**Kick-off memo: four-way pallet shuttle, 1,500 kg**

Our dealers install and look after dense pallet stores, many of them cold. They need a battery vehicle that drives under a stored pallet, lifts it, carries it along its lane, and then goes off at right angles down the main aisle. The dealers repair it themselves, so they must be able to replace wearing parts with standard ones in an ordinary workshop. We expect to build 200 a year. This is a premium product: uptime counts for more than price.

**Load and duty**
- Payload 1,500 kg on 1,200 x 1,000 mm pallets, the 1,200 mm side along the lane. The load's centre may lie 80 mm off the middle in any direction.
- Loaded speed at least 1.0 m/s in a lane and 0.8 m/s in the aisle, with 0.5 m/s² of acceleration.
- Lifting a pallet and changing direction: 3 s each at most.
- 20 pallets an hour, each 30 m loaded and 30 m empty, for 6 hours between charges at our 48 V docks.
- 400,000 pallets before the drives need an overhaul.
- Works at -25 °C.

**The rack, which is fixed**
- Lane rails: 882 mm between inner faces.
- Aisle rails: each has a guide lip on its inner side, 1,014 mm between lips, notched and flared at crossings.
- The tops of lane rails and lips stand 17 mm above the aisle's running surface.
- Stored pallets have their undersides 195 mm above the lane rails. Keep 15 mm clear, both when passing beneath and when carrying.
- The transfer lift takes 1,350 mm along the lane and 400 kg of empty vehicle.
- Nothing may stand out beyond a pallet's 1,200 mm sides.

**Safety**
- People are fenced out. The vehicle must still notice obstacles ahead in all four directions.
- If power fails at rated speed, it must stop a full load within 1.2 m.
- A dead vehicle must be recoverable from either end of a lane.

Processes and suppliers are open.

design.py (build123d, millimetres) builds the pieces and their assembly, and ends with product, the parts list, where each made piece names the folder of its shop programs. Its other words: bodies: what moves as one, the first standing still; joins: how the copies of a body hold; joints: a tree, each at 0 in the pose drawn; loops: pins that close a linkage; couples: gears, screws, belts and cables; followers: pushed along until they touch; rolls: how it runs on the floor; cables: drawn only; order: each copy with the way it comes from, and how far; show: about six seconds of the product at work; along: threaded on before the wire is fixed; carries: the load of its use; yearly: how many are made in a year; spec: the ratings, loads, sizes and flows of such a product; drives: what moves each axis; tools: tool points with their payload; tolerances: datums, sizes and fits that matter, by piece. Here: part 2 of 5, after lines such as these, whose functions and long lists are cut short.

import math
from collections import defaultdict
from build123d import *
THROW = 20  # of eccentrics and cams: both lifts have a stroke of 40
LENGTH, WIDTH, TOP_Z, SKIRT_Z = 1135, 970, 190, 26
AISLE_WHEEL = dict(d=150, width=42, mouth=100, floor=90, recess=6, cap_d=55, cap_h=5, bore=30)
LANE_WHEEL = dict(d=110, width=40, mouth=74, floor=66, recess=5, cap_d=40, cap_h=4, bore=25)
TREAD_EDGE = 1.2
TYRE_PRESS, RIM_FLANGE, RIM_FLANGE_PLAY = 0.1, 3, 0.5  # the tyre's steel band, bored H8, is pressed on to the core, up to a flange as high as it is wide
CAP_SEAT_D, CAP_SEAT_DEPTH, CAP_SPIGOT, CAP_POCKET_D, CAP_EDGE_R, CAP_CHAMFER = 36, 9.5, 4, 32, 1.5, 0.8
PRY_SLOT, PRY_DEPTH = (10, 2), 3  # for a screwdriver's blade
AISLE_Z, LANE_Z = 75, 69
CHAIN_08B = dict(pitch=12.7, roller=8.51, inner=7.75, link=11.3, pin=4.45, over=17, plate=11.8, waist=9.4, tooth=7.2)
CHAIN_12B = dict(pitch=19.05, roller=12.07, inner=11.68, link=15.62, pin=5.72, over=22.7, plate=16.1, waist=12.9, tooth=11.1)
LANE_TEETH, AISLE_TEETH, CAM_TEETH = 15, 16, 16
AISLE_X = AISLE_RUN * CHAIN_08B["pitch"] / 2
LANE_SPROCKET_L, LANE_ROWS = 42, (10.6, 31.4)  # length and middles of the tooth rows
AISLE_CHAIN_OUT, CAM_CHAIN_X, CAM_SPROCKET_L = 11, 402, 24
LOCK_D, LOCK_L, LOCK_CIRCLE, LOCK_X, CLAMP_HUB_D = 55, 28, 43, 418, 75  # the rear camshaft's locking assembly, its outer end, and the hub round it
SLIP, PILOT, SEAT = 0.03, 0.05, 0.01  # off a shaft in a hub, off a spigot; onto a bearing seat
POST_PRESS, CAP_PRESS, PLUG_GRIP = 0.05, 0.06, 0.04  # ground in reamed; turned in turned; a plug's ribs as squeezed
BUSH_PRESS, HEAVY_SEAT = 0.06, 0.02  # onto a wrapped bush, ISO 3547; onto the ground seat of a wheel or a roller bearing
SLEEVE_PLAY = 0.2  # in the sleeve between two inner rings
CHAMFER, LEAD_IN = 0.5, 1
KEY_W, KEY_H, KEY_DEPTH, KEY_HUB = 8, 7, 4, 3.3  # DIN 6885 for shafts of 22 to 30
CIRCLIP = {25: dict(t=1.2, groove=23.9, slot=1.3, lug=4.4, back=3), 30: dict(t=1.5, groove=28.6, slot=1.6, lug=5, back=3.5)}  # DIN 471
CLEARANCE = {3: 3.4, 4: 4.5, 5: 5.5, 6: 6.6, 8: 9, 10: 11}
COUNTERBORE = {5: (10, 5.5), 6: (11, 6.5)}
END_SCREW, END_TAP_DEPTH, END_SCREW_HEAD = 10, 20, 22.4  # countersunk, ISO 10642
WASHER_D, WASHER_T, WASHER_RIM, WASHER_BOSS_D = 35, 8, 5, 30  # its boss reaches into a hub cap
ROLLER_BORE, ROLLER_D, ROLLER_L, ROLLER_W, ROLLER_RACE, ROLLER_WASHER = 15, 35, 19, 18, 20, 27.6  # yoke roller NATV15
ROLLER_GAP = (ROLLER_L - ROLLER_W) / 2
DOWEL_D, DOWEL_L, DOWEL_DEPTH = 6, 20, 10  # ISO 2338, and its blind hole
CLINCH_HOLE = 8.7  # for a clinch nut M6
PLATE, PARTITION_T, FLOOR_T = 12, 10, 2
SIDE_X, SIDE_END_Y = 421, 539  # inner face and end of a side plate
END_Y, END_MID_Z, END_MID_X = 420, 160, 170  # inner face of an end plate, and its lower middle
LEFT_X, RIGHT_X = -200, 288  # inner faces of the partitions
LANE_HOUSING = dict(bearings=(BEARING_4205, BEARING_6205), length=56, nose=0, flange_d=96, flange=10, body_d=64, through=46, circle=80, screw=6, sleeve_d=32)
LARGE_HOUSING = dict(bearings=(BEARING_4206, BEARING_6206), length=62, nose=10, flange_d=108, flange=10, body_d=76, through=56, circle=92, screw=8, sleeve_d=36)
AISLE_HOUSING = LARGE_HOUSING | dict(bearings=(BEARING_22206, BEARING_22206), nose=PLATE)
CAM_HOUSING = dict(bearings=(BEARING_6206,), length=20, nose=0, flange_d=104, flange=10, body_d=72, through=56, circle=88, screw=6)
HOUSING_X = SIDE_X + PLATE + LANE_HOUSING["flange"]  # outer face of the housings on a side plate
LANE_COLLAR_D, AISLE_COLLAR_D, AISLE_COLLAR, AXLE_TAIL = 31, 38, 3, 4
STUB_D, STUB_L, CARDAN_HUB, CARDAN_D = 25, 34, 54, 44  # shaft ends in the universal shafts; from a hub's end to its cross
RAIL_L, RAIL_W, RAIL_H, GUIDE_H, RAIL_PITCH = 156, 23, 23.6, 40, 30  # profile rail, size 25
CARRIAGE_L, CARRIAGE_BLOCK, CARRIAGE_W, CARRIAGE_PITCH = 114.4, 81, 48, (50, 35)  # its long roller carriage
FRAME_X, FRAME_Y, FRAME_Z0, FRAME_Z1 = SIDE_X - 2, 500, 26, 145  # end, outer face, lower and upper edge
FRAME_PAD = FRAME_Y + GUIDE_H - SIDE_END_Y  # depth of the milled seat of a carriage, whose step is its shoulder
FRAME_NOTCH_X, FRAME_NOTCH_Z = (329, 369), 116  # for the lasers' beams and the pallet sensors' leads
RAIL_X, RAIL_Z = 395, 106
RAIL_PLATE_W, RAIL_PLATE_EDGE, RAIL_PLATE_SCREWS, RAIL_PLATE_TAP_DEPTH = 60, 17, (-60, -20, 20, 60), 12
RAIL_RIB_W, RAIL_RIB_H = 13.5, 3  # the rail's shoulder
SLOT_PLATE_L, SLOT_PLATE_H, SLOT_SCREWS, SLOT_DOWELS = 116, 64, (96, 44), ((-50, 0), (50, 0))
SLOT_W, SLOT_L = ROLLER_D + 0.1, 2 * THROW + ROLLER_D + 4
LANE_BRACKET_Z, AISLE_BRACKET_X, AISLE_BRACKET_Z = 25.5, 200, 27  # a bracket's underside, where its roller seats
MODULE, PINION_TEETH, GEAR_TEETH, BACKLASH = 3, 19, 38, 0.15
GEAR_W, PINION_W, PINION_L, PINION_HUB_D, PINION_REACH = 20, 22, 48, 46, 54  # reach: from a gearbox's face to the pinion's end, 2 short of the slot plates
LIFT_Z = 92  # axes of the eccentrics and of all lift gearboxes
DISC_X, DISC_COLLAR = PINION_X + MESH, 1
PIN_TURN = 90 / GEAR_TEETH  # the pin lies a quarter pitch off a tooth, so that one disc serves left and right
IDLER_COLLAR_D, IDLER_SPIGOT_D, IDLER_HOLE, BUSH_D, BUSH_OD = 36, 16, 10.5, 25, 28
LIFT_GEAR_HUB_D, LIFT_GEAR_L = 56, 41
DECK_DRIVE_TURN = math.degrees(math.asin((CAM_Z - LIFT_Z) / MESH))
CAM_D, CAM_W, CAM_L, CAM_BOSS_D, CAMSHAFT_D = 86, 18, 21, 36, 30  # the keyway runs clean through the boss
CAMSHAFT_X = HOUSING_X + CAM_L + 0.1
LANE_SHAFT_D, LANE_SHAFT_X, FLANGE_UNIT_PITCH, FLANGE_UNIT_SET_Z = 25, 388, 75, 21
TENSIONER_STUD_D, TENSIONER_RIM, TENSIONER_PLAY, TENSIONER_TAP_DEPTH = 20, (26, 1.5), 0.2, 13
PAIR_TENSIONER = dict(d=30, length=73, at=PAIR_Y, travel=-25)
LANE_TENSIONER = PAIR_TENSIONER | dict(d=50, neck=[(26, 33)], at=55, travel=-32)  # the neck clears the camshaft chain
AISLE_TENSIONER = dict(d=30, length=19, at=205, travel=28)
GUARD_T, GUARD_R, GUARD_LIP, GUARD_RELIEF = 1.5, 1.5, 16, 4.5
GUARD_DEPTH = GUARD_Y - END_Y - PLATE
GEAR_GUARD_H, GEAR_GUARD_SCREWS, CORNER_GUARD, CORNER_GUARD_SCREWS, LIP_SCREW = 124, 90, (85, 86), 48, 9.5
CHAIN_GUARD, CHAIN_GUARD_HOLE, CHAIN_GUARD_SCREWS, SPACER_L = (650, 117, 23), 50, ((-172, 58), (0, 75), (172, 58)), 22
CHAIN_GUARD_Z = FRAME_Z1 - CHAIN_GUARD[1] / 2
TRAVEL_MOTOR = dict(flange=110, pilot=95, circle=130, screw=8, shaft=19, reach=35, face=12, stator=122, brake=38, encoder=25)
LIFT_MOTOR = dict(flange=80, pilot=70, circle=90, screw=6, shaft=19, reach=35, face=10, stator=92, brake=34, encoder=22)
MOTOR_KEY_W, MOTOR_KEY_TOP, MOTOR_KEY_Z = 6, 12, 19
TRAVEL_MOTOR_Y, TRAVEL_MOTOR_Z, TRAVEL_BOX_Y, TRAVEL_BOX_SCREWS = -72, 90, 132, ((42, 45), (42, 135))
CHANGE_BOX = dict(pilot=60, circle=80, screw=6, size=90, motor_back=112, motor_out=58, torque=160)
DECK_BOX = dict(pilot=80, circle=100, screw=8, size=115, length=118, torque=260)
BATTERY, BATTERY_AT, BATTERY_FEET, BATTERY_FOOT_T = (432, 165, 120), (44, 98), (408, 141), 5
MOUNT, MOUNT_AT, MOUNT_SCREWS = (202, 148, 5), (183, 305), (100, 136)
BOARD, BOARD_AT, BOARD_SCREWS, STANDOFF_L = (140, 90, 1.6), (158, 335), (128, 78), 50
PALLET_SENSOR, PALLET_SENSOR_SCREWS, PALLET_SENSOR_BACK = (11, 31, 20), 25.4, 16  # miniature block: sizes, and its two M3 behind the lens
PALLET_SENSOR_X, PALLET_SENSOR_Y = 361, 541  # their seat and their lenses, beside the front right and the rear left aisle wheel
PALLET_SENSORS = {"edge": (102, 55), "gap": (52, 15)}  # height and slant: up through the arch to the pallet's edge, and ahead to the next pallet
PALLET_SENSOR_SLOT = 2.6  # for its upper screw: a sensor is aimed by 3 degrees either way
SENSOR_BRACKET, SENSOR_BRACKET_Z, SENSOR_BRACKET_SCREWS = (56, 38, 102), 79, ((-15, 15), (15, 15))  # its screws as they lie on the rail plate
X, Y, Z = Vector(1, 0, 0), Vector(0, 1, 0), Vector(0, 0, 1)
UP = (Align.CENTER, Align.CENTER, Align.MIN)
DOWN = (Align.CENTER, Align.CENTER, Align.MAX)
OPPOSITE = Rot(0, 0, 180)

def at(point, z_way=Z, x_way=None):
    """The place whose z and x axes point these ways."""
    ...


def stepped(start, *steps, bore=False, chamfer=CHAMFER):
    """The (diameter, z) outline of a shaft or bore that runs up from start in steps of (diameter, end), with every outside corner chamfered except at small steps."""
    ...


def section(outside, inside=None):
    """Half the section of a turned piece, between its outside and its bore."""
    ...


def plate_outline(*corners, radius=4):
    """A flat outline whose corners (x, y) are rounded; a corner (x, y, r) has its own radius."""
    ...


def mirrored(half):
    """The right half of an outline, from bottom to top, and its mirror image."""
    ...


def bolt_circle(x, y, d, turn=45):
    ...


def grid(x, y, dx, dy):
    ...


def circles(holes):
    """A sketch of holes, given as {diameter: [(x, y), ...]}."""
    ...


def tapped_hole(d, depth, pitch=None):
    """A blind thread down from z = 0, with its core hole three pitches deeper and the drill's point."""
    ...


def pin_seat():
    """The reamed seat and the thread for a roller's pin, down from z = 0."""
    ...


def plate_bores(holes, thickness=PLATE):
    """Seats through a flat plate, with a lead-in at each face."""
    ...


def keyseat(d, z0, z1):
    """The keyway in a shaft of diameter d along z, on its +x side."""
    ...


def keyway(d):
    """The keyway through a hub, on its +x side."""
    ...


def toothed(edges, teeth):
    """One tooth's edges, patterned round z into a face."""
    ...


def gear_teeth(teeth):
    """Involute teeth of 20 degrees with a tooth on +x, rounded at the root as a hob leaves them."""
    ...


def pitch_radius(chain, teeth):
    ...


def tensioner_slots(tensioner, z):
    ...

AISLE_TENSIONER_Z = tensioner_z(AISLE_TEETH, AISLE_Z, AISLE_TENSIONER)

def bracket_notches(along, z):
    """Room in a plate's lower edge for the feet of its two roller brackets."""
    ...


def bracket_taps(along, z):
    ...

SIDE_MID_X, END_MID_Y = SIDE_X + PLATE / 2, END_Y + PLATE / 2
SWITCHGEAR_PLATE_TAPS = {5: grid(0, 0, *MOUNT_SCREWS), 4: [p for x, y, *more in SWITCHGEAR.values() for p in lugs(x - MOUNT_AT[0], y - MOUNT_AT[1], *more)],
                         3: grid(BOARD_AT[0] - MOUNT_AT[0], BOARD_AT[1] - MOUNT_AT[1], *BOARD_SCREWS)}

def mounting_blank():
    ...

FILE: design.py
def make_switchgear_plate():
    with BuildPart() as plate:
        extrude(mounting_blank(), MOUNT[2])
        extrude(circles(SWITCHGEAR_PLATE_TAPS), MOUNT[2], mode=Mode.SUBTRACT)
    return plate.part


def make_controller_board():
    with BuildPart() as board:
        with BuildSketch():
            Rectangle(*BOARD[:2])
            with GridLocations(*BOARD_SCREWS, 2, 2):
                Circle(1.6, mode=Mode.SUBTRACT)
        extrude(amount=BOARD[2])
    return board.part


# ---- Lift frames

FRAME_BORES = {AISLE_HOUSING["body_d"]: [(s * AISLE_X, AISLE_Z) for s in (-1, 1)]}
FRAME_TAPS = {5: CHAIN_GUARD_SCREWS, 6: [p for s in (-1, 1) for p in grid(s * DISC_X, LIFT_Z, *SLOT_SCREWS)],
              8: [p for s in (-1, 1) for p in bolt_circle(s * AISLE_X, AISLE_Z, AISLE_HOUSING["circle"])] + bracket_taps(AISLE_BRACKET_X, AISLE_BRACKET_Z)}
FRAME_REAMED = {DOWEL_D: [(s * DISC_X + x, LIFT_Z + y) for s in (-1, 1) for x, y in SLOT_DOWELS]}
CARRIAGE_SCREWS = [p for s in (-1, 1) for p in grid(s * RAIL_X, RAIL_Z, *CARRIAGE_PITCH[::-1])]


def lift_frame_blank():
    near, far = FRAME_NOTCH_X
    with BuildSketch() as blank:
        add(plate_outline(*mirrored([(FRAME_X, FRAME_Z0), (FRAME_X, FRAME_Z1), (far, FRAME_Z1, 1), (far, FRAME_NOTCH_Z), (near, FRAME_NOTCH_Z), (near, FRAME_Z1)])))
        add(bracket_notches(AISLE_BRACKET_X, AISLE_BRACKET_Z), mode=Mode.SUBTRACT)
        add(tensioner_slots(AISLE_TENSIONER, AISLE_TENSIONER_Z), mode=Mode.SUBTRACT)
        with Locations((-DISC_X, LIFT_Z), (DISC_X, LIFT_Z)):
            SlotOverall(SLOT_L + 4, SLOT_W + 4, mode=Mode.SUBTRACT)  # the rollers' ends run free in here
    return blank.sketch


def make_lift_frame():
    """Its +z face looks inward."""
    with BuildPart() as frame:
        extrude(lift_frame_blank(), PLATE / 2, both=True)
        add(plate_bores(FRAME_BORES), mode=Mode.SUBTRACT)
        for holes in (FRAME_TAPS, FRAME_REAMED):
            extrude(circles(holes), PLATE, both=True, mode=Mode.SUBTRACT)
        with Locations(*[(x, y, PLATE / 2) for x, y in CARRIAGE_SCREWS]):
            CounterBoreHole(CLEARANCE[6] / 2, COUNTERBORE[6][0] / 2, COUNTERBORE[6][1])
        with Locations(*[(s * RAIL_X, RAIL_Z, -PLATE / 2) for s in (-1, 1)]):
            Box(CARRIAGE_W, 2 * RAIL_L, FRAME_PAD, align=UP, mode=Mode.SUBTRACT)
    return frame.part


def slot_plate_blank():
    with BuildSketch() as blank:
        RectangleRounded(SLOT_PLATE_L, SLOT_PLATE_H, 4)
    return blank.sketch


def make_slot_plate():
    with BuildPart() as plate:
        with BuildSketch():
            add(slot_plate_blank())
            SlotOverall(SLOT_L, SLOT_W, mode=Mode.SUBTRACT)
            add(circles({DOWEL_D: SLOT_DOWELS}), mode=Mode.SUBTRACT)
        extrude(amount=PLATE)
        chamfer(plate.faces().sort_by(Axis.Z)[-1].inner_wires().sort_by(SortBy.LENGTH)[-1].edges(), LEAD_IN)
        with Locations(Pos(0, 0, PLATE)), GridLocations(*SLOT_SCREWS, 2, 2):
            CounterBoreHole(CLEARANCE[6] / 2, COUNTERBORE[6][0] / 2, COUNTERBORE[6][1])
    return plate.part


RAIL_SCREWS = [(k * RAIL_PITCH, 0) for k in range(-2, 3)]
RAIL_PLATE_HOLES = [(x, SIDE_MID_X - RAIL_X) for x in RAIL_PLATE_SCREWS]
SENSOR_BRACKET_TAP_DEPTH = 8


def make_rail_plate():
    """The rail lies along x under z = 0. It faces the frame, so that the wheels' overhang pulls on the guide's screws and does not shear them."""
    with BuildPart() as plate:
        with Locations((0, -RAIL_PLATE_EDGE)):
            Box(RAIL_L, RAIL_PLATE_W, PLATE, align=(Align.CENTER, Align.MIN, Align.MIN))
        with Locations((0, RAIL_W / 2)):
            Box(RAIL_L, RAIL_RIB_W, RAIL_RIB_H, align=(Align.CENTER, Align.MIN, Align.MAX))
        extrude(circles({6: RAIL_SCREWS}), PLATE, mode=Mode.SUBTRACT)
        with Locations(*[(x, y, PLATE) for x, y in SENSOR_BRACKET_SCREWS]):
            add(tapped_hole(5, SENSOR_BRACKET_TAP_DEPTH), mode=Mode.SUBTRACT)
        with Locations(*[(x, y, PLATE) for x, y in RAIL_PLATE_HOLES]):
            CounterBoreHole(CLEARANCE[6] / 2, COUNTERBORE[6][0] / 2, COUNTERBORE[6][1])
    return plate.part


# ---- Guards: the flat base lies on z = 0 and the flanges stand up from it

GUARD_OUTER_R = GUARD_R + GUARD_T


def channel(width, height):
    half = width / 2
    return plate_outline(*mirrored([(half, 0, GUARD_OUTER_R), (half, height, 0), (half - GUARD_T, height, 0), (half - GUARD_T, GUARD_T, GUARD_R)]))


CHAIN_GUARD_HOLES = {CHAIN_GUARD_HOLE: [(s * AISLE_X, AISLE_Z - CHAIN_GUARD_Z) for s in (-1, 1)], CLEARANCE[5]: [(x, z - CHAIN_GUARD_Z) for x, z in CHAIN_GUARD_SCREWS]}


def make_chain_guard():
    """A tray over an aisle chain, between the frame and its wheels."""
    length, width, depth = CHAIN_GUARD
    with BuildPart() as guard:
        extrude(Plane.XZ * channel(length, depth), width / 2 - GUARD_RELIEF, both=True)
        extrude(Plane.YZ * channel(width, depth), length / 2 - GUARD_RELIEF, both=True)
        extrude(circles(CHAIN_GUARD_HOLES), GUARD_T, mode=Mode.SUBTRACT)
    return guard.part


def make_corner_guard():
    """A box round an outer lane sprocket, open toward the side plate; turned over, it serves the other hand."""
    length, width = CORNER_GUARD
    under = GUARD_DEPTH - GUARD_T
    wall = plate_outline((length, 0, 0), (length, GUARD_T, 0), (GUARD_T, GUARD_T, GUARD_R), (GUARD_T, GUARD_DEPTH, GUARD_OUTER_R),
                         (-GUARD_LIP, GUARD_DEPTH, 0), (-GUARD_LIP, under, 0), (0, under, GUARD_R), (0, 0, GUARD_OUTER_R))
    with BuildPart() as guard:
        extrude(Plane.XZ * wall, width / 2 - GUARD_RELIEF, both=True)
        extrude(Plane.YZ.offset(GUARD_RELIEF) * channel(width, under - 1), length - GUARD_RELIEF, dir=X)
        extrude(circles({CLEARANCE[5]: [(-LIP_SCREW, s * CORNER_GUARD_SCREWS / 2) for s in (-1, 1)]}), GUARD_DEPTH, mode=Mode.SUBTRACT)
    return guard.part


GEAR_GUARD_HOLES = {CLEARANCE[5]: [(LIP_SCREW, s * GEAR_GUARD_SCREWS / 2) for s in (-1, 1)]}


def make_gear_guard():
    """An angle that closes one end of a wheel change's gear train."""
    angle = plate_outline((GUARD_LIP, 0, 0), (GUARD_LIP, GUARD_T, 0), (0, GUARD_T, GUARD_R), (0, GUARD_DEPTH, 0), (-GUARD_T, GUARD_DEPTH, 0), (-GUARD_T, 0, GUARD_OUTER_R))
    with BuildPart() as guard:
        extrude(Plane.XZ * angle, GEAR_GUARD_H / 2, both=True)
        extrude(circles(GEAR_GUARD_HOLES), GUARD_T, mode=Mode.SUBTRACT)
    return guard.part


def pallet_sensor_place(name):
    """In the frame of its bracket, whose y is down and whose z points into the shuttle."""
    z, slant = PALLET_SENSORS[name]
    return Pos(-PALLET_SENSOR[0] / 2, SENSOR_BRACKET_Z - z, SIDE_END_Y + PLATE + GUARD_T - PALLET_SENSOR_Y) * Rot(180 - slant, 0, 0)


PALLET_SENSOR_HEADS = [Location((PALLET_SENSOR[0] / 2 + GUARD_T, s * PALLET_SENSOR_SCREWS / 2, -PALLET_SENSOR_BACK), (0, 90, 0)) for s in (-1, 1)]
SENSOR_BRACKET_HEADS = [pallet_sensor_place(name) * head for name in PALLET_SENSORS for head in PALLET_SENSOR_HEADS]
SENSOR_BRACKET_HOLES = {CLEARANCE[5]: [(RAIL_X + across - PALLET_SENSOR_X, SENSOR_BRACKET_Z - RAIL_Z - along) for along, across in SENSOR_BRACKET_SCREWS]}


def sensor_leg_holes():
    """As (depth from the bracket's base, y): a hole for each sensor's lower screw, and a slot for its upper one."""
    points = [(head.position.Z, head.position.Y) for head in SENSOR_BRACKET_HEADS]
    with BuildSketch() as holes:
        add(circles({CLEARANCE[3]: points[::2]}))
        for upper, (_, slant) in zip(points[1::2], PALLET_SENSORS.values()):
            with Locations(upper):
                SlotCenterToCenter(PALLET_SENSOR_SLOT, CLEARANCE[3], rotation=slant)
    return holes.sketch


def make_sensor_bracket():
    """An angle that holds two pallet sensors between an aisle wheel and the edge of its arch."""
    base, leg, height = SENSOR_BRACKET
    angle = plate_outline((base, 0, 0), (base, GUARD_T, 0), (GUARD_T, GUARD_T, GUARD_R), (GUARD_T, leg, 0), (0, leg, 0), (0, 0, GUARD_OUTER_R))
    with BuildPart() as bracket:
        extrude(Plane.XZ * angle, height / 2, both=True)
        extrude(circles(SENSOR_BRACKET_HOLES), GUARD_T, mode=Mode.SUBTRACT)
        extrude(at((0, 0, 0), -X, Z) * sensor_leg_holes(), GUARD_T, dir=X, mode=Mode.SUBTRACT)
    return bracket.part


# ---- Wheels: z = 0 is the outer face


def tyre_section(w):
    back, rebate = -w["width"], w["floor"] + 2 * RIM_FLANGE + RIM_FLANGE_PLAY
    return section(stepped(back, (w["d"], 0), chamfer=TREAD_EDGE), [(rebate, back), (rebate, back + RIM_FLANGE), (w["floor"], back + RIM_FLANGE), (w["floor"], -w["recess"]), (w["mouth"], 0)])


def make_lane_tyre():
    with BuildPart() as tyre:
        revolve(tyre_section(LANE_WHEEL), Axis.Z)
    return tyre.part


def make_aisle_tyre():
    with BuildPart() as tyre:
        revolve(tyre_section(AISLE_WHEEL), Axis.Z)
    return tyre.part


def hub_end(w):
    return -w["recess"] - CAP_SEAT_DEPTH


def core_outlines(w):
    rim = stepped(-w["width"], (w["floor"] + 2 * RIM_FLANGE, RIM_FLANGE - w["width"]), (w["floor"] + TYRE_PRESS, -w["recess"]))
    return rim, stepped(-w["width"], (w["bore"], hub_end(w)), (CAP_SEAT_D, -w["recess"]), bore=True)


def make_lane_wheel_core():
    with BuildPart() as core:
        revolve(section(*core_outlines(LANE_WHEEL)), Axis.Z)
        extrude(keyway(LANE_WHEEL["bore"]), -LANE_WHEEL["width"], mode=Mode.SUBTRACT)
    return core.part


def make_aisle_wheel_core():
    with BuildPart() as core:
        revolve(section(*core_outlines(AISLE_WHEEL)), Axis.Z)
        extrude(keyway(AISLE_WHEEL["bore"]), -AISLE_WHEEL["width"], mode=Mode.SUBTRACT)
    return core.part


def cap_outside(w):
    spigot = CAP_SEAT_D + CAP_PRESS
    return stepped(-CAP_SPIGOT, (spigot, 0))[:2] + [(spigot, 0), (w["cap_d"] - 2 * CAP_CHAMFER, 0), (w["cap_d"], CAP_CHAMFER), (w["cap_d"], w["cap_h"])]


def hub_cap(w):
    """It seats on z = 0 and hides the axle's end screw; a blade in the slot on its -x side prises it out."""
    with BuildPart() as cap:
        revolve(section(cap_outside(w)), Axis.Z)
        fillet(cap.edges().group_by(Axis.Z)[-1], CAP_EDGE_R)
        Cylinder(CAP_POCKET_D / 2, CAP_SPIGOT, align=DOWN, mode=Mode.SUBTRACT)
        with BuildSketch(Plane.YZ.offset(-w["cap_d"] / 2)):
            with Locations((0, PRY_SLOT[1] / 2)):
                SlotOverall(*PRY_SLOT)
        extrude(amount=PRY_DEPTH, mode=Mode.SUBTRACT)
    return cap.part


def make_lane_hub_cap():
    return hub_cap(LANE_WHEEL)


def make_aisle_hub_cap():
    return hub_cap(AISLE_WHEEL)


WASHER_OUTSIDE = stepped(0, (WASHER_D, WASHER_RIM), (WASHER_BOSS_D, WASHER_T))


def make_end_washer():
    """It bears 79 kN before it dishes; its screw clamps with 30."""
    with BuildPart() as washer:
        revolve(section(WASHER_OUTSIDE), Axis.Z)
        with Locations((0, 0, WASHER_T)):
            CounterSinkHole(CLEARANCE[END_SCREW] / 2, END_SCREW_HEAD / 2, counter_sink_angle=90)
    return washer.part


# ---- Housings, axles and shafts: z = 0 is the housing's outer face


def housing_outlines(h):
    body, back, (b, *inner) = h["body_d"] - PILOT, -h["nose"] - h["flange"], h["bearings"]
    outside = [(body, back), (h["flange_d"], -h["nose"])] + [(body, 0)] * bool(h["nose"])
    seat = b["d"] - 2 * SEAT  # N7
    tail = [(seat, other["width"] - h["length"]) for other in inner]
    return stepped(-h["length"], *outside), stepped(-h["length"], *tail, (h["through"], -b["width"]), (seat, 0), bore=True)


def bearing_housing(h):
    with BuildPart() as housing:
        revolve(section(*housing_outlines(h)), Axis.Z)
        with Locations(Pos(0, 0, -h["nose"])), PolarLocations(h["circle"] / 2, 4, 45):
            if h["nose"]:
                Hole(CLEARANCE[h["screw"]] / 2)
            else:
                CounterBoreHole(CLEARANCE[h["screw"]] / 2, COUNTERBORE[h["screw"]][0] / 2, COUNTERBORE[h["screw"]][1])
    return housing.part


def make_lane_housing():
    return bearing_housing(LANE_HOUSING)


def make_large_housing():
    return bearing_housing(LARGE_HOUSING)


def make_aisle_housing():
    return bearing_housing(AISLE_HOUSING)


def make_camshaft_housing():
    return bearing_housing(CAM_HOUSING)


def sleeve_outlines(h):
    outer, inner = h["bearings"]
    length = h["length"] - outer["width"] - inner["width"]
    return stepped(0, (h["sleeve_d"], length), chamfer=0.3), stepped(0, (outer["bore"] + SLEEVE_PLAY, length), bore=True, chamfer=0.3)


def bearing_sleeve(h):
    """As long as the housing's shoulder: with the far inner ring backed, the journal goes in without a load on balls or rollers."""
    with BuildPart() as sleeve:
        revolve(section(*sleeve_outlines(h)), Axis.Z)
    return sleeve.part


def make_lane_sleeve():
    return bearing_sleeve(LANE_HOUSING)


def make_large_sleeve():
    return bearing_sleeve(LARGE_HOUSING)


def make_aisle_sleeve():
    return bearing_sleeve(AISLE_HOUSING)


LANE_FACE, AISLE_FACE = WIDTH / 2 - HOUSING_X, LENGTH / 2 - FRAME_Y  # the wheels stand flush with the skirts
LANE_NOSE, AISLE_NOSE = LANE_FACE + hub_end(LANE_WHEEL) - 0.5, AISLE_FACE + hub_end(AISLE_WHEEL) - 0.5
LANE_CLIP, AISLE_CLIP = -LANE_HOUSING["length"] - LANE_SPROCKET_L, -LARGE_HOUSING["length"]
LANE_AXLE_OUTSIDE = stepped(LANE_CLIP - AXLE_TAIL, (25 - SLIP, LANE_CLIP - CIRCLIP[25]["slot"]), (CIRCLIP[25]["groove"], LANE_CLIP), (25 - SLIP, -LANE_HOUSING["length"]),
                            (25 + SEAT, 0), (LANE_COLLAR_D, LANE_FACE - LANE_WHEEL["width"]), (25 + HEAVY_SEAT, LANE_NOSE))
LANE_AXLE_KEYS = ((LANE_CLIP + 5, LANE_CLIP + 37), (LANE_NOSE - 22.5, LANE_NOSE - 2.5))
CLIP_END_30 = [(30 - SLIP, AISLE_CLIP - CIRCLIP[30]["slot"]), (CIRCLIP[30]["groove"], AISLE_CLIP)]
AISLE_SEATS = [(30 + HEAVY_SEAT, 0), (AISLE_COLLAR_D, AISLE_COLLAR), (30 + HEAVY_SEAT, AISLE_NOSE)]
AISLE_KEY = (AISLE_COLLAR + 4, AISLE_COLLAR + 44)
CARDAN_END_Y = END_Y - 2
DRIVEN_TAIL = CARDAN_END_Y - STUB_L - FRAME_Y
DRIVEN_KEY = (DRIVEN_TAIL + 4, DRIVEN_TAIL + 29)
AISLE_AXLE_OUTSIDE = stepped(AISLE_CLIP - AXLE_TAIL, *CLIP_END_30, *AISLE_SEATS)
DRIVEN_AXLE_OUTSIDE = stepped(DRIVEN_TAIL, (STUB_D - SLIP, AISLE_CLIP - AXLE_TAIL), *CLIP_END_30, *AISLE_SEATS)

def stub_axle(outside, keys):
    with BuildPart() as axle:
        revolve(section(outside), Axis.Z)
        for d, (z0, z1) in keys:
            extrude(keyseat(d, z0, z1), KEY_H, mode=Mode.SUBTRACT)
        with Locations((0, 0, outside[-1][1])):
            add(tapped_hole(END_SCREW, END_TAP_DEPTH), mode=Mode.SUBTRACT)
    return axle.part


def make_lane_axle():
    return stub_axle(LANE_AXLE_OUTSIDE, [(25, key) for key in LANE_AXLE_KEYS])


def make_aisle_axle():
    return stub_axle(AISLE_AXLE_OUTSIDE, [(30, AISLE_KEY)])


def make_driven_aisle_axle():
    return stub_axle(DRIVEN_AXLE_OUTSIDE, [(30, AISLE_KEY), (STUB_D, DRIVEN_KEY)])


LANE_SPROCKET_X = HOUSING_X + LANE_CLIP  # inner end of every lane sprocket
LANE_SHAFT_KEYS = [(x - 16, x + 16) for x in (-LANE_SPROCKET_X - LANE_SPROCKET_L / 2, -AISLE_X, LANE_SPROCKET_X + LANE_SPROCKET_L / 2)]


def make_lane_shaft():
    """Along z, about its middle."""
    with BuildPart() as shaft:
        revolve(section(stepped(-LANE_SHAFT_X, (LANE_SHAFT_D - SLIP, LANE_SHAFT_X))), Axis.Z)
        for key in LANE_SHAFT_KEYS:
            extrude(keyseat(LANE_SHAFT_D, *key), KEY_H, mode=Mode.SUBTRACT)
    return shaft.part


LIFT_GEAR_X = RIGHT_X + PINION_REACH - 1 - GEAR_W + LIFT_GEAR_L  # end of its hub, which points outward
CAM_SPROCKET_X = CAM_CHAIN_X - CHAIN_12B["tooth"] / 2
CAM_KEYS = [(-CAMSHAFT_X + 0.6, -CAMSHAFT_X + 20.6), (CAMSHAFT_X - 20.6, CAMSHAFT_X - 0.6)]
CAM_SPROCKET_KEY, LIFT_GEAR_KEY = (CAM_SPROCKET_X - 4, CAM_SPROCKET_X + 28), (LIFT_GEAR_X - 46, LIFT_GEAR_X + 4)  # two of each, which bear over the whole hub
CAMSHAFT_KEYSEATS = [(-CAMSHAFT_X - KEY_W, CAM_KEYS[0][1]), (CAM_KEYS[1][0], CAMSHAFT_X + KEY_W), CAM_SPROCKET_KEY, LIFT_GEAR_KEY]  # open at the shaft's ends


def make_camshaft():
    """Along z, about its middle; the cams' keyways lie in one line, which puts them in phase."""
    with BuildPart() as shaft:
        revolve(section(stepped(-CAMSHAFT_X, (CAMSHAFT_D - SEAT, CAMSHAFT_X))), Axis.Z)
        for seat in CAMSHAFT_KEYSEATS:
            extrude(keyseat(CAMSHAFT_D, *seat), KEY_H, mode=Mode.SUBTRACT)
        for seat in (CAM_SPROCKET_KEY, LIFT_GEAR_KEY):
            extrude(OPPOSITE * keyseat(CAMSHAFT_D, *seat), KEY_H, mode=Mode.SUBTRACT)
        with Locations((0, 0, CAMSHAFT_X), Location((0, 0, -CAMSHAFT_X), (180, 0, 0))):
            add(tapped_hole(END_SCREW, END_TAP_DEPTH), mode=Mode.SUBTRACT)
    return shaft.part


def make_cam():
    """About the camshaft's axis, with its lobe on +x; the boss bears on the bearing's inner ring at z = 0."""
    with BuildPart() as cam:
        with Locations((THROW, 0, CAM_L)):
            Cylinder(CAM_D / 2, CAM_W, align=DOWN)
        Cylinder(CAM_BOSS_D / 2, CAM_L - CAM_W, align=UP)
        with Locations(Location((0, 0, 0), (180, 0, 0))):
            CounterSinkHole(CAMSHAFT_D / 2, CAMSHAFT_D / 2 + CHAMFER, counter_sink_angle=90)
        extrude(keyway(CAMSHAFT_D), CAM_L, mode=Mode.SUBTRACT)
    return cam.part


# ---- Gears

GEAR_OD, PINION_OD = MODULE * (GEAR_TEETH + 2), MODULE * (PINION_TEETH + 2)
DISC_FACE = DISC_COLLAR + GEAR_W
DISC_SHAFT = stepped(AISLE_CLIP - AXLE_TAIL, *CLIP_END_30, (30 + SEAT, 0), (AISLE_COLLAR_D, DISC_COLLAR))[:-4] + [(AISLE_COLLAR_D, 0), (AISLE_COLLAR_D, DISC_COLLAR)]
PIN_AT = (THROW * math.cos(math.radians(PIN_TURN)), THROW * math.sin(math.radians(PIN_TURN)))


def make_eccentric_disc():
    """Gear, crank and journal in one piece; the cam roller's pin is screwed into its face, and a bolt in its tail draws it into its bearings."""
    with BuildPart() as disc:
        revolve(section(DISC_SHAFT), Axis.Z)
        extrude(Pos(0, 0, DISC_COLLAR) * gear_teeth(GEAR_TEETH), GEAR_W, dir=Z)
        with Locations((*PIN_AT, DISC_FACE)):
            add(pin_seat(), mode=Mode.SUBTRACT)
        with Locations(Location((0, 0, DISC_SHAFT[0][1]), (180, 0, 0))):
            add(tapped_hole(END_SCREW, END_TAP_DEPTH), mode=Mode.SUBTRACT)
    return disc.part


def make_pinion():
    """Its hub's end is z = 0."""
    with BuildPart() as pinion:
        Cylinder(PINION_HUB_D / 2, PINION_L - PINION_W, align=UP)
        extrude(Pos(0, 0, PINION_L - PINION_W) * gear_teeth(PINION_TEETH), PINION_W, dir=Z)
        revolve(section(stepped(0, (STUB_D, PINION_L), bore=True)), Axis.Z, mode=Mode.SUBTRACT)
        extrude(keyway(STUB_D), PINION_L, mode=Mode.SUBTRACT)
    return pinion.part


def make_idler():
    with BuildPart() as idler:
        extrude(gear_teeth(PINION_TEETH), PINION_W, dir=Z)
        revolve(section(stepped(0, (BUSH_OD, PINION_W), bore=True)), Axis.Z, mode=Mode.SUBTRACT)
    return idler.part


IDLER_SEAT = PINION_REACH - PINION_W - PLATE  # from the end plate to the idler
IDLER_STUD_L = IDLER_SEAT + PINION_W + 0.2
IDLER_STUD_OUTSIDE = stepped(0.5 - PLATE, (IDLER_SPIGOT_D - SLIP, 0), (IDLER_COLLAR_D, IDLER_SEAT), (BUSH_D - PILOT, IDLER_STUD_L))


def make_idler_stud():
    """Its spigot sets the centre distance and takes the teeth's force; a through screw clamps the collar."""
    with BuildPart() as stud:
        revolve(section(IDLER_STUD_OUTSIDE), Axis.Z)
        Hole(IDLER_HOLE / 2)
    return stud.part


LIFT_GEAR_SET_Z = (LIFT_GEAR_L - GEAR_W) / 2


def make_lift_gear():
    """Its hub's end is z = 0; the set screw bears on one of its two keys."""
    with BuildPart() as gear:
        Cylinder(LIFT_GEAR_HUB_D / 2, LIFT_GEAR_L - GEAR_W, align=UP)
        extrude(Pos(0, 0, LIFT_GEAR_L - GEAR_W) * gear_teeth(GEAR_TEETH), GEAR_W, dir=Z)
        revolve(section(stepped(0, (CAMSHAFT_D, LIFT_GEAR_L), bore=True)), Axis.Z, mode=Mode.SUBTRACT)
        extrude(keyway(CAMSHAFT_D), LIFT_GEAR_L, mode=Mode.SUBTRACT)
        extrude(OPPOSITE * keyway(CAMSHAFT_D), LIFT_GEAR_L, mode=Mode.SUBTRACT)
        with Locations(Location((0, 0, LIFT_GEAR_SET_Z), (0, 90, 0))):
            Cylinder(3, LIFT_GEAR_HUB_D / 2, align=UP, mode=Mode.SUBTRACT)
    return gear.part


# ---- Chain tensioners: z = 0 is the face of the plate


def tensioner_stud_outside(tensioner):
    rim = tensioner["length"] + 2 * TENSIONER_PLAY
    return stepped(0, (TENSIONER_STUD_D, rim))[:2] + [(TENSIONER_STUD_D, rim), (TENSIONER_RIM[0], rim), (TENSIONER_RIM[0], rim + TENSIONER_RIM[1])]


def tensioner_stud(tensioner):
    with BuildPart() as stud:
        revolve(section(tensioner_stud_outside(tensioner)), Axis.Z)
        with Locations(Location((0, 0, 0), (180, 0, 0))):
            add(tapped_hole(8, TENSIONER_TAP_DEPTH), mode=Mode.SUBTRACT)
    return stud.part


def make_lane_tensioner_stud():
    return tensioner_stud(LANE_TENSIONER)


def make_aisle_tensioner_stud():
    return tensioner_stud(AISLE_TENSIONER)


TENSIONER_BORE = TENSIONER_STUD_D + TENSIONER_PLAY


def tensioner_roller_outside(tensioner):
    return stepped(0, *tensioner.get("neck", []), (tensioner["d"], tensioner["length"]))


def tensioner_roller(tensioner):
    with BuildPart() as roller:
        revolve(section(tensioner_roller_outside(tensioner), stepped(0, (TENSIONER_BORE, tensioner["length"]), bore=True)), Axis.Z)
    return roller.part


def make_lane_tensioner_roller():
    return tensioner_roller(LANE_TENSIONER)


def make_pair_tensioner_roller():
    return tensioner_roller(PAIR_TENSIONER)


def make_aisle_tensioner_roller():
    return tensioner_roller(AISLE_TENSIONER)


# ---- Standard parts


def socket(across, z):
    with BuildSketch(Plane.XY.offset(z)) as hexagon:
        RegularPolygon(across / 2, 6, major_radius=False)
    return hexagon.sketch


def make_cap_screw(d, length):
    head, key = {4: (7, 3), 5: (8.5, 4), 6: (10, 5), 8: (13, 6)}[d]
    with BuildPart() as screw:
        revolve(section([(d - 1, -length), (d, 0.5 - length), (d, 0), (head, 0), (head, d)]), Axis.Z)
        extrude(socket(key, d), -0.55 * d, mode=Mode.SUBTRACT)
    return screw.part


def make_button_screw(d, length):
    head, height, key = {3: (5.7, 1.65, 2), 5: (9.5, 2.75, 3), 6: (10.5, 3.3, 4)}[d]
    with BuildPart() as screw:
        revolve(section([(0.8 * d, -length), (d, 0.1 * d - length), (d, 0), (head, 0), (head, 0.25 * height), (1.3 * key, height)]), Axis.Z)
        extrude(socket(key, height), -0.6 * height, mode=Mode.SUBTRACT)
    return screw.part


def make_end_screw(length):
    """Countersunk; the top of its head is z = 0."""
    d = END_SCREW
    with BuildPart() as screw:
        revolve(section([(0.8 * d, -length), (d, 0.1 * d - length), (d, (d - END_SCREW_HEAD) / 2), (END_SCREW_HEAD, 0)]), Axis.Z)
        extrude(socket(6, 0), -4.4, mode=Mode.SUBTRACT)
    return screw.part


def make_set_screw(d, length):
    with BuildPart() as screw:
        revolve(section([(0.7 * d, -length), (d, 0.15 * d - length), (d, 0)]), Axis.Z)
        extrude(socket(d / 2, 0), -d / 2, mode=Mode.SUBTRACT)
    return screw.part


def make_nut(d, across, height, flange=0):
    with BuildPart() as nut:
        extrude(socket(across, 0), height)
        if flange:
            Cylinder(flange / 2, 1.2, align=UP)
        Hole(d / 2)
    return nut.part


def make_lock_nut():
    with BuildPart() as nut:
        extrude(socket(8, 0), 4.7)
        Cylinder(3.5, 6.2, align=UP)
        Hole(2.5)
    return nut.part


def make_clinch_nut():
    with BuildPart() as nut:
        Cylinder(5.5, 4, align=UP)
        Cylinder(CLINCH_HOLE / 2, 0.9, align=DOWN)
        Hole(3)
    return nut.part


def make_ring(bore, d, length):
    with BuildPart() as ring:
        Cylinder(d / 2, length, align=UP)
        Hole(bore / 2)
    return ring.part


def make_plug(d):
    with BuildPart() as plug:
        revolve(section([(d - 1, -PLATE), (d + PLUG_GRIP, 1 - PLATE), (d + PLUG_GRIP, 0), (d + 6, 0), (d + 6, 1.5)]), Axis.Z)
        Cylinder(d / 2 - 1.5, PLATE, align=DOWN, mode=Mode.SUBTRACT)
    return plug.part


def make_dowel():
    with BuildPart() as dowel:
        revolve(section(stepped(0, (DOWEL_D, DOWEL_L), chamfer=0.6)), Axis.Z)
    return dowel.part


def make_standoff():
    with BuildPart() as standoff:
        extrude(socket(5.5, 0), STANDOFF_L)
        Cylinder(1.5, 4.5, align=DOWN)
        with Locations((0, 0, STANDOFF_L)):
            Hole(1.5, 8)
    return standoff.part


def make_key(length):
    """Along x, standing on z = 0."""
    with BuildPart() as key:
        with BuildSketch():
            SlotOverall(length, KEY_W)
        extrude(amount=KEY_H)
        chamfer(key.edges().group_by(Axis.Z)[0] + key.edges().group_by(Axis.Z)[-1], 0.3)
    return key.part


def make_circlip(d):
    size = CIRCLIP[d]
    inner = size["groove"] / 2
    with BuildPart() as ring:
        with BuildSketch():
            with Locations((0, 0.2 * size["back"])):
                Circle(inner + 0.8 * size["back"])
            Rectangle(12.2, inner + size["lug"] - 0.8, align=(Align.CENTER, Align.MAX))
            Circle(inner, mode=Mode.SUBTRACT)
            Rectangle(4.2, d, align=(Align.CENTER, Align.MAX), mode=Mode.SUBTRACT)
            with Locations((-4.1, -inner - 1.4), (4.1, -inner - 1.4)):
                Circle(1, mode=Mode.SUBTRACT)
        extrude(amount=size["t"])
    return ring.part


def make_inner_ring(b):
    return make_ring(b["bore"], b["rim"], b["width"])


def make_outer_ring(b):
    """With its balls and its two seals, which lie a little deep."""
    lip, w = b["d"] - 8, b["width"]
    with BuildPart() as ring:
        revolve(section([(b["d"], 0), (b["d"], w)], [(lip, 0), (lip, 0.6), (b["rim"] + 0.1, 0.6), (b["rim"] + 0.1, w - 0.6), (lip, w - 0.6), (lip, w)]), Axis.Z)
    return ring.part


def make_roller_inner_ring():
    """With the two side washers that guide the roller."""
    low, high = 2, ROLLER_L - 2
    outside = [(ROLLER_WASHER, 0), (ROLLER_WASHER, low), (ROLLER_RACE, low), (ROLLER_RACE, high), (ROLLER_WASHER, high), (ROLLER_WASHER, ROLLER_L)]
    with BuildPart() as ring:
        revolve(section(outside, [(ROLLER_BORE, 0), (ROLLER_BORE, ROLLER_L)]), Axis.Z)
    return ring.part


def make_roller_ring():
    """With its needles."""
    recess, race, low, high, end = ROLLER_WASHER + 0.4, ROLLER_RACE + 0.08, 2.1, ROLLER_L - 2.1, ROLLER_L - ROLLER_GAP
    with BuildPart() as ring:
        revolve(section(stepped(ROLLER_GAP, (ROLLER_D, end)), [(recess, ROLLER_GAP), (recess, low), (race, low), (race, high), (recess, high), (recess, end)]), Axis.Z)
    return ring.part


def rail_section(play=0.0):
    half, waist = RAIL_W / 2 + play, 8.3 + play
    return plate_outline(*mirrored([(half, 0), (half, 6), (waist, 9), (waist, 13), (half, 16), (half, RAIL_H + play)]), radius=0)


def make_rail():
    """Along x, with its underside on z = 0."""
    with BuildPart() as rail:
        extrude(Plane.YZ * rail_section(), RAIL_L / 2, both=True)
        with Locations(*[(x, y, RAIL_H) for x, y in RAIL_SCREWS]):
            CounterBoreHole(3.5, 5.5, 9)
    return rail.part


def make_carriage():
    with BuildPart() as carriage:
        with Locations((0, 0, 5.5)):
            Box(CARRIAGE_BLOCK, CARRIAGE_W, GUIDE_H - 5.5, align=UP)
            Box(CARRIAGE_L, CARRIAGE_W - 2, GUIDE_H - 7, align=UP)
        extrude(Plane.YZ * rail_section(0.05), RAIL_L, both=True, mode=Mode.SUBTRACT)
        with Locations(Pos(0, 0, GUIDE_H)), GridLocations(*CARRIAGE_PITCH, 2, 2):
            Hole(3, 8)
    return carriage.part


def make_flange_unit_housing():
    with BuildPart() as housing:
        with BuildSketch():
            Polygon(*mirrored([(8, -29), (FLANGE_UNIT_PITCH / 2 + 5, -9), (FLANGE_UNIT_PITCH / 2 + 5, 9), (8, 29)]), align=None)
            with GridLocations(FLANGE_UNIT_PITCH, 0, 2, 1):
                Circle(10.5)
        extrude(amount=10)
        Cylinder(30, 16, align=UP)
        Hole(16.05)
        with GridLocations(FLANGE_UNIT_PITCH, 0, 2, 1):
            Hole(5)
    return housing.part


def make_flange_unit_ring():
    with BuildPart() as ring:
        revolve(section([(32, 2), (32, 16.2), (37, 16.2), (37, 25.5)], [(LANE_SHAFT_D, 2), (LANE_SHAFT_D, 25.5)]), Axis.Z)
        with Locations(Location((0, 0, FLANGE_UNIT_SET_Z), (0, 90, 0))):
            Cylinder(3, 20, align=UP, mode=Mode.SUBTRACT)
    return ring.part


# ---- Chains and sprockets


def sprocket_teeth(chain, teeth):
    """A tooth gap lies on +x."""
    r, seat = pitch_radius(chain, teeth), 0.505 * chain["roller"] + 0.05
    tip, wrap = r + 0.4 * chain["roller"], math.radians(65 - 45 / teeth)
    lip = Vector(r - seat * math.cos(wrap), seat * math.sin(wrap))
    top = Vector(tip, 0).rotate(Axis.Z, 155 / teeth)
    other_lip, other_top, step = Vector(lip.X, -lip.Y), Vector(top.X, -top.Y), 360 / teeth
    tooth = Wire.make_polygon([lip, top, other_top.rotate(Axis.Z, step), other_lip.rotate(Axis.Z, step)], close=False)
    return toothed([Edge.make_three_point_arc(other_lip, (r - seat, 0), lip), *tooth.edges()], teeth)


def sprocket(chain, teeth, rows, hub, bore, keys=1, set_z=None):
    """hub: its steps up from z = 0; set_z: the height of the set screw over its first key."""
    length = hub[-1][1]
    with BuildPart() as wheel:
        revolve(section(stepped(0, *hub, chamfer=0.3)), Axis.Z)
        for z in rows:
            extrude(Pos(0, 0, z) * sprocket_teeth(chain, teeth), chain["tooth"] / 2, both=True)
        revolve(section(stepped(0, (bore, length), bore=True)), Axis.Z, mode=Mode.SUBTRACT)
        for k in range(keys):
            extrude(Rot(0, 0, 180 * k) * keyway(bore), length, mode=Mode.SUBTRACT)
        if set_z:
            with Locations(Location((0, 0, set_z), (0, 90, 0))):
                Cylinder(3, 40, align=UP, mode=Mode.SUBTRACT)
    return wheel.part


LANE_HUB = [(32.5, 7), (46, LANE_SPROCKET_L - 7), (32.5, LANE_SPROCKET_L)]
AISLE_SPROCKET_L = AISLE_FACE - AISLE_WHEEL["width"] - AISLE_COLLAR
CAM_SET_Z = 19.5


def make_double_sprocket():
    return sprocket(CHAIN_08B, LANE_TEETH, LANE_ROWS, LANE_HUB, 25, set_z=LANE_SPROCKET_L / 2)


def make_single_sprocket():
    return sprocket(CHAIN_08B, LANE_TEETH, LANE_ROWS[:1], LANE_HUB, 25)


def make_aisle_sprocket():
    return sprocket(CHAIN_08B, AISLE_TEETH, [AISLE_CHAIN_OUT - AISLE_COLLAR], [(46, AISLE_SPROCKET_L)], 30)


def make_camshaft_sprocket():
    return sprocket(CHAIN_12B, CAM_TEETH, [CHAIN_12B["tooth"] / 2], [(56, CAM_SPROCKET_L)], CAMSHAFT_D, keys=2, set_z=CAM_SET_Z)


def make_clamp_sprocket():
    return sprocket(CHAIN_12B, CAM_TEETH, [LOCK_X - CAM_CHAIN_X], [(CLAMP_HUB_D, LOCK_L)], LOCK_D, keys=0)


def make_locking_assembly():
    with BuildPart() as lock:
        add(make_ring(CAMSHAFT_D - SEAT, LOCK_D, LOCK_L))
        Box(1.5, LOCK_D, LOCK_L, align=(Align.CENTER, Align.MIN, Align.MIN), mode=Mode.SUBTRACT)
        with Locations((0, 0, LOCK_L)), PolarLocations(LOCK_CIRCLE / 2, 6):
            add(make_cap_screw(6, 20))
    return lock.part


def chain_link(chain, outer):
    """An inner link with its two rollers, or an outer link with its two pins."""
    pitch, side = chain["pitch"], (chain["link"] - chain["inner"]) / 2
    with BuildSketch() as plate:
        SlotCenterToCenter(pitch, chain["plate"])
        with GridLocations(0, chain["waist"] + pitch, 1, 2):
            Circle(pitch / 2, mode=Mode.SUBTRACT)
    with BuildPart() as link:
        for s in (-1, 1):
            extrude(Pos(0, 0, s * (chain["link"] + 0.1 if outer else chain["inner"]) / 2) * plate.sketch, side - 0.2 * outer, dir=Z * s)
        with GridLocations(pitch, 0, 2, 1):
            if outer:
                Cylinder(chain["pin"] / 2, chain["over"])
            else:
                Cylinder(chain["roller"] / 2, chain["inner"])
                Hole(chain["pin"] / 2 + 0.04)
    return link.part.solid()


def make_chain(chain, teeth, run):
    """A closed loop round two equal sprockets, at the origin and along +x, with a pin on top of the first."""
    pitch, r, count = chain["pitch"], pitch_radius(chain, teeth), round(2 * run + teeth)
    half = [Vector(s * pitch, r) if s <= run else X * run * pitch + Vector(0, r).rotate(Axis.Z, (run - s) * 360 / teeth) for s in range(count // 2)]
    pins = half + [X * run * pitch - p for p in half]
    links = [chain_link(chain, outer) for outer in (False, True)]
    return Part(Compound([links[k % 2].moved(at((p + q) / 2, Z, q - p)) for k, (p, q) in enumerate(zip(pins, pins[1:] + pins[:1]))]).wrapped)


# ---- Universal shafts: each part lies about the middle of its cross, and runs off along -z


def fork():
    """Two ears on the x axis."""
    with BuildPart() as ears:
        with BuildSketch(Plane.YZ):
            Circle(9)
            Rectangle(18, 20, align=(Align.CENTER, Align.MAX))
            Circle(5.04, mode=Mode.SUBTRACT)
        extrude(amount=CARDAN_D / 2 - 3, both=True)
        Box(26, 30, 50, mode=Mode.SUBTRACT)
    return ears.part


CARDAN_SET_Z = STUB_L / 2 - CARDAN_HUB
CARDAN_L = CARDAN_END_Y - TRAVEL_BOX_Y - 2 * CARDAN_HUB  # from cross to cross


def make_cardan_hub():
    with BuildPart() as hub:
        revolve(section(stepped(-CARDAN_HUB, (CARDAN_D, -17))), Axis.Z)
        add(fork())
        with Locations(Location((0, 0, -CARDAN_HUB), (180, 0, 0))):
            CounterSinkHole(STUB_D / 2, STUB_D / 2 + LEAD_IN, STUB_L + 1, 90)
        extrude(Pos(0, 0, -CARDAN_HUB) * keyway(STUB_D), STUB_L + 1, mode=Mode.SUBTRACT)
        with Locations(Location((0, 0, CARDAN_SET_Z), (0, 90, 0))):
            Cylinder(3, CARDAN_D, align=UP, mode=Mode.SUBTRACT)
    return hub.part


def make_cardan_cross():
    with BuildPart() as cross:
        for turn in ((0, 90, 0), (90, 0, 0)):
            Cylinder(5, CARDAN_D - 6, rotation=turn)
        Box(25.9, 14, 14)
        Box(14, 25.9, 14)
    return cross.part


def make_cardan_sleeve():
    with BuildPart() as sleeve:
        revolve(section(stepped(-135, (34, -30), (CARDAN_D, -17))), Axis.Z)
        add(fork())
        extrude(socket(21.1, -135), 100, mode=Mode.SUBTRACT)
    return sleeve.part


def make_cardan_spline():
    with BuildPart() as spline:
        revolve(section(stepped(-30, (CARDAN_D, -17))), Axis.Z)
        add(fork())
        extrude(socket(21, -30), -100)
    return spline.part


# ---- Motors: the flange seats on z = 0, the shaft points to +z, the sockets lie on +x


def motor_section(m, z):
    """Square, with its corners relieved for the flange screws."""
    with BuildSketch(Plane.XY.offset(z)) as case:
        Rectangle(m["flange"], m["flange"])
        chamfer(case.vertices(), m["flange"] - (m["circle"] / 2 - m["screw"] - 1) * math.sqrt(2))
    return case.sketch


def motor_sockets(m):
    """Where the power and brake lead and the encoder lead plug in."""
    return Vector(m["flange"] / 2 + 10, 0, 16 - m["stator"]), Vector(m["flange"] / 2 + 6, 0, -m["stator"] - m["brake"] - m["encoder"] / 2)


def make_motor_stator(m):
    with BuildPart() as stator:
        with BuildSketch():
            RectangleRounded(m["flange"], m["flange"], 5)
            with PolarLocations(m["circle"] / 2, 4, 45):
                Circle(CLEARANCE[m["screw"]] / 2, mode=Mode.SUBTRACT)
        extrude(amount=-m["face"])
        extrude(motor_section(m, 0), -m["stator"])
        Cylinder((m["pilot"] - PILOT) / 2, 3, align=UP)
        with Locations(Location(motor_sockets(m)[0], (0, 90, 0))):
            Cylinder(11, 12, align=DOWN)
        Hole(m["shaft"] / 2 + 0.55)
        with Locations((0, 0, -m["face"] - 4)):
            Cylinder(m["flange"] / 4 + 0.5, m["stator"] - m["face"] - 12, align=DOWN, mode=Mode.SUBTRACT)
    return stator.part


def make_motor_rotor(m):
    """Shaft with its key on +x, magnets and brake disc."""
    d, back = m["shaft"], -m["stator"]
    with BuildPart() as rotor:
        revolve(section([(d + 1, back - m["brake"] + 1), (d + 1, back - 8), (0.6 * m["flange"], back - 8), (0.6 * m["flange"], back - 3), (d + 1, back - 3), (d + 1, back + 9),
                         (m["flange"] / 2, back + 9), (m["flange"] / 2, -m["face"] - 5), (d + 1, -m["face"] - 5), (d + 1, 3), (d, 3), (d, m["reach"] - 1), (d - 2, m["reach"])]), Axis.Z)
        with BuildSketch(Plane.YZ):
            with Locations((0, MOTOR_KEY_Z)):
                SlotOverall(25, MOTOR_KEY_W, rotation=90)
        extrude(amount=MOTOR_KEY_TOP)
    return rotor.part


def make_motor_brake(m):
    with BuildPart() as brake:
        extrude(motor_section(m, -m["stator"]), -m["brake"])
        Hole(m["shaft"] / 2 + 1, m["stator"] + m["brake"])
        with Locations((0, 0, -m["stator"])):
            Cylinder(0.3 * m["flange"] + 1, 8.2, align=DOWN, mode=Mode.SUBTRACT)
    return brake.part


def make_motor_encoder(m):
    with BuildPart() as encoder:
        extrude(motor_section(m, -m["stator"] - m["brake"]), -m["encoder"])
        chamfer(encoder.faces().sort_by(Axis.Z)[0].edges(), 3)
        with Locations(Location(motor_sockets(m)[1], (0, 90, 0))):
            Cylinder(7, 8, align=DOWN)
    return encoder.part


# ---- Gearboxes: bought units; the planetary ones seat on z = 0 with the output along +z

BOX_TAP, CARRIER_D = 14, 64
CHANGE_MOTOR = Location((CHANGE_BOX["motor_out"], 0, -CHANGE_BOX["motor_back"]), (0, -90, 0))
DECK_MOTOR = Location((0, 0, -DECK_BOX["length"]))
OUTPUT_KEY = (PINION_REACH - 47, PINION_REACH - 2)


def motor_mount(m, depth):
    """What a gearbox leaves free for its motor: pilot, input sleeve, key hole and four threads, along +z from the motor's flange."""
    with BuildPart() as room:
        Cylinder(m["pilot"] / 2, 4, align=UP)
        Cylinder(18.05, depth + 0.2, align=UP)
        with Locations((0, 0, MOTOR_KEY_Z)):
            Cylinder(3.5, 120, rotation=(90, 0, 0))  # the way to the sleeve's set screw
        with PolarLocations(m["circle"] / 2, 4, 45):
            Cylinder(m["screw"] / 2, BOX_TAP, align=UP)
    return room.part


def output_mount(box):
    with BuildPart() as room:
        revolve(section([(CARRIER_D + 1, -60.2), (CARRIER_D + 1, -11.8), (35.1, -11.8), (35.1, 5)]), Axis.Z)
        with PolarLocations(box["circle"] / 2, 4, 45):
            Cylinder(box["screw"] / 2, BOX_TAP, align=DOWN)
    return room.part


def make_angle_gearbox_case():
    size, back = CHANGE_BOX["size"], CHANGE_BOX["motor_back"]
    with BuildPart() as case:
        with BuildSketch():
            RectangleRounded(size, size, 12)
        extrude(amount=-16)
        Cylinder(size / 2 - 1, back, align=DOWN)
        Cylinder((CHANGE_BOX["pilot"] - PILOT) / 2, 4, align=UP)
        with BuildSketch(Plane(CHANGE_MOTOR)):
            RectangleRounded(size, size, 10)
        extrude(amount=CHANGE_BOX["motor_out"] + size / 2)
        add(output_mount(CHANGE_BOX), mode=Mode.SUBTRACT)
        Cylinder(12, back, align=DOWN, mode=Mode.SUBTRACT)
        with Locations(CHANGE_MOTOR):
            add(motor_mount(LIFT_MOTOR, CHANGE_BOX["motor_out"] + 10), mode=Mode.SUBTRACT)
    return case.part


def make_straight_gearbox_case():
    with BuildPart() as case:
        revolve(section(stepped(-84, (DECK_BOX["size"], 0), chamfer=1.5)), Axis.Z)
        Cylinder((DECK_BOX["pilot"] - PILOT) / 2, 4, align=UP)
        with BuildSketch(Plane(DECK_MOTOR * Rot(0, 0, DECK_DRIVE_TURN))):
            RectangleRounded(84, 84, 10)
        extrude(amount=DECK_BOX["length"] - 84)
        add(output_mount(DECK_BOX), mode=Mode.SUBTRACT)
        with Locations(DECK_MOTOR * Rot(0, 0, DECK_DRIVE_TURN)):
            add(motor_mount(LIFT_MOTOR, DECK_BOX["length"] - 60), mode=Mode.SUBTRACT)
    return case.part


def gearbox_output(tail):
    """Planet carrier and keyed shaft."""
    with BuildPart() as output:
        revolve(section(tail + [(CARRIER_D, -60), (CARRIER_D, -12), (35, -12), (35, PINION_REACH - PINION_L), (STUB_D - SLIP, PINION_REACH - PINION_L),
                                (STUB_D - SLIP, PINION_REACH - 1), (STUB_D - 1, PINION_REACH - 0.5)]), Axis.Z)
        extrude(keyseat(STUB_D, *OUTPUT_KEY), KEY_H, mode=Mode.SUBTRACT)
        with Locations((0, 0, PINION_REACH)):
            Hole(END_SCREW / 2, END_TAP_DEPTH + 2)
    return output.part


def make_angle_gearbox_output():
    return gearbox_output([(22, 18.5 - CHANGE_BOX["motor_back"]), (22, -60)])


def make_straight_gearbox_output():
    return gearbox_output([])


def gearbox_input(m, end, wheel=()):
    """The keyed sleeve on the motor's shaft, along +z from the motor's flange."""
    with BuildPart() as sleeve:
        revolve(section([(36, 8), *wheel, (36, end)]), Axis.Z)
        Cylinder(m["shaft"] / 2, m["reach"] + 1, align=UP, mode=Mode.SUBTRACT)
        Box(MOTOR_KEY_TOP + 0.3, MOTOR_KEY_W, m["reach"] + 1, align=(Align.MIN, Align.CENTER, Align.MIN), mode=Mode.SUBTRACT)
        with Locations(Location((0, 0, MOTOR_KEY_Z), (0, 90, 0))):
            Cylinder(2.5, 20, align=UP, mode=Mode.SUBTRACT)
    return sleeve.part


def make_angle_gearbox_input():
    return gearbox_input(LIFT_MOTOR, CHANGE_BOX["motor_out"] + 10)


def make_straight_gearbox_input():
    return gearbox_input(LIFT_MOTOR, DECK_BOX["length"] - 60.5)


TRAVEL_FACE_X = LEFT_X - PARTITION_T
TRAVEL_BOX_W = 2 * (AISLE_X + TRAVEL_FACE_X)
TRAVEL_WHEEL_D = math.hypot(TRAVEL_MOTOR_Y, TRAVEL_MOTOR_Z - LANE_Z)
TRAVEL_BOX_TAPS = bolt_circle(TRAVEL_MOTOR_Y, TRAVEL_MOTOR_Z, TRAVEL_MOTOR["circle"]) + list(TRAVEL_BOX_SCREWS)
STUB_KEY = (TRAVEL_BOX_Y + 4, TRAVEL_BOX_Y + 29)


def make_travel_gearbox_case():
    """Its face seats on z = 0; x runs along the lane and y is the height above the ground."""
    end = TRAVEL_BOX_Y - 2
    aisle = Location((0, AISLE_Z, -TRAVEL_BOX_W / 2), (0, 90, 0))
    with BuildPart() as case:
        extrude(plate_outline((-end, 30), (56, 30), (56, 148), (-end, 148), radius=10), TRAVEL_BOX_W, dir=-Z)
        with Locations(aisle):
            Cylinder(36, end, align=UP)
            Cylinder(15.05, 2 * end, mode=Mode.SUBTRACT)
        with Locations((TRAVEL_MOTOR_Y, TRAVEL_MOTOR_Z)):
            Cylinder((TRAVEL_MOTOR["pilot"] - PILOT) / 2, 4, align=UP)
            Cylinder(18.05, 46, align=DOWN, mode=Mode.SUBTRACT)
            Cylinder(18.05, 4, align=UP, mode=Mode.SUBTRACT)
            with Locations(Location((0, 0, PARTITION_T - MOTOR_KEY_Z), (-90, 0, 0))):
                Cylinder(3.5, 60, align=UP, mode=Mode.SUBTRACT)  # the way to the sleeve's set screw
        with Locations((0, LANE_Z)):
            Hole(20.05)
        with Locations((TRAVEL_MOTOR_Y, TRAVEL_MOTOR_Z, -22.9)):
            Cylinder(TRAVEL_WHEEL_D / 2 + 5.5, 20.2, align=DOWN, mode=Mode.SUBTRACT)
        with Locations((0, LANE_Z, -22.9)):
            Cylinder(TRAVEL_WHEEL_D / 2 - 4.5, 20.2, align=DOWN, mode=Mode.SUBTRACT)
        with Locations(*TRAVEL_BOX_TAPS):
            Hole(4, 20)
    return case.part


def make_travel_gearbox_input():
    front, d = PARTITION_T + 23, TRAVEL_WHEEL_D + 9
    return gearbox_input(TRAVEL_MOTOR, front + 22, [(36, front), (d, front), (d, front + 20), (36, front + 20)])


def make_travel_gearbox_lane_output():
    """The hollow shaft, down from the gearbox's face."""
    d = TRAVEL_WHEEL_D - 10
    with BuildPart() as output:
        revolve(section([(40, -TRAVEL_BOX_W), (40, -43), (d, -43), (d, -23), (40, -23), (40, -1)], [(LANE_SHAFT_D, -TRAVEL_BOX_W), (LANE_SHAFT_D, -1)]), Axis.Z)
        extrude(keyway(LANE_SHAFT_D), -TRAVEL_BOX_W, mode=Mode.SUBTRACT)
    return output.part


def make_travel_gearbox_aisle_output():
    """Along z from the gearbox's middle."""
    with BuildPart() as output:
        revolve(section(stepped(20.5, (30, TRAVEL_BOX_Y), (STUB_D - SLIP, TRAVEL_BOX_Y + STUB_L))), Axis.Z)
        extrude(keyseat(STUB_D, *STUB_KEY), KEY_H, mode=Mode.SUBTRACT)
    return output.part


# ---- Electrics: each unit stands on z = 0


def foot(pitch, width):
    """Two lugs for M4 screws, along x."""
    with BuildSketch() as flat:
        RectangleRounded(pitch + 10, width, 3)
        with GridLocations(pitch, 0, 2, 1):
            Circle(CLEARANCE[4] / 2, mode=Mode.SUBTRACT)
    return flat.sketch


BATTERY_SOCKET = Vector(76, 62, BATTERY[2])


def make_battery():
    with BuildPart() as battery:
        Box(*BATTERY, align=UP)
        fillet(battery.edges().filter_by(Axis.Z), 8)
        with Locations(BATTERY_SOCKET):
            Box(90, 30, 18, align=UP)  # plugs
        with Locations((-150, 0, BATTERY[2]), (140, -20, BATTERY[2])):
            Box(14, 90, 22, align=UP)  # handles
            Box(14, 74, 16, align=UP, mode=Mode.SUBTRACT)
        with Locations((0, 0, BATTERY_FOOT_T)), GridLocations(*BATTERY_FEET, 2, 2):
            Box(BATTERY[0] - BATTERY_FEET[0], BATTERY[1] - BATTERY_FEET[1], BATTERY[2], align=UP, mode=Mode.SUBTRACT)  # its screws are reached from above
            Hole(CLEARANCE[6] / 2)
    return battery.part


DRIVE_SOCKETS_Z = {"motor": 22, "encoder": 44, "bus": 64}
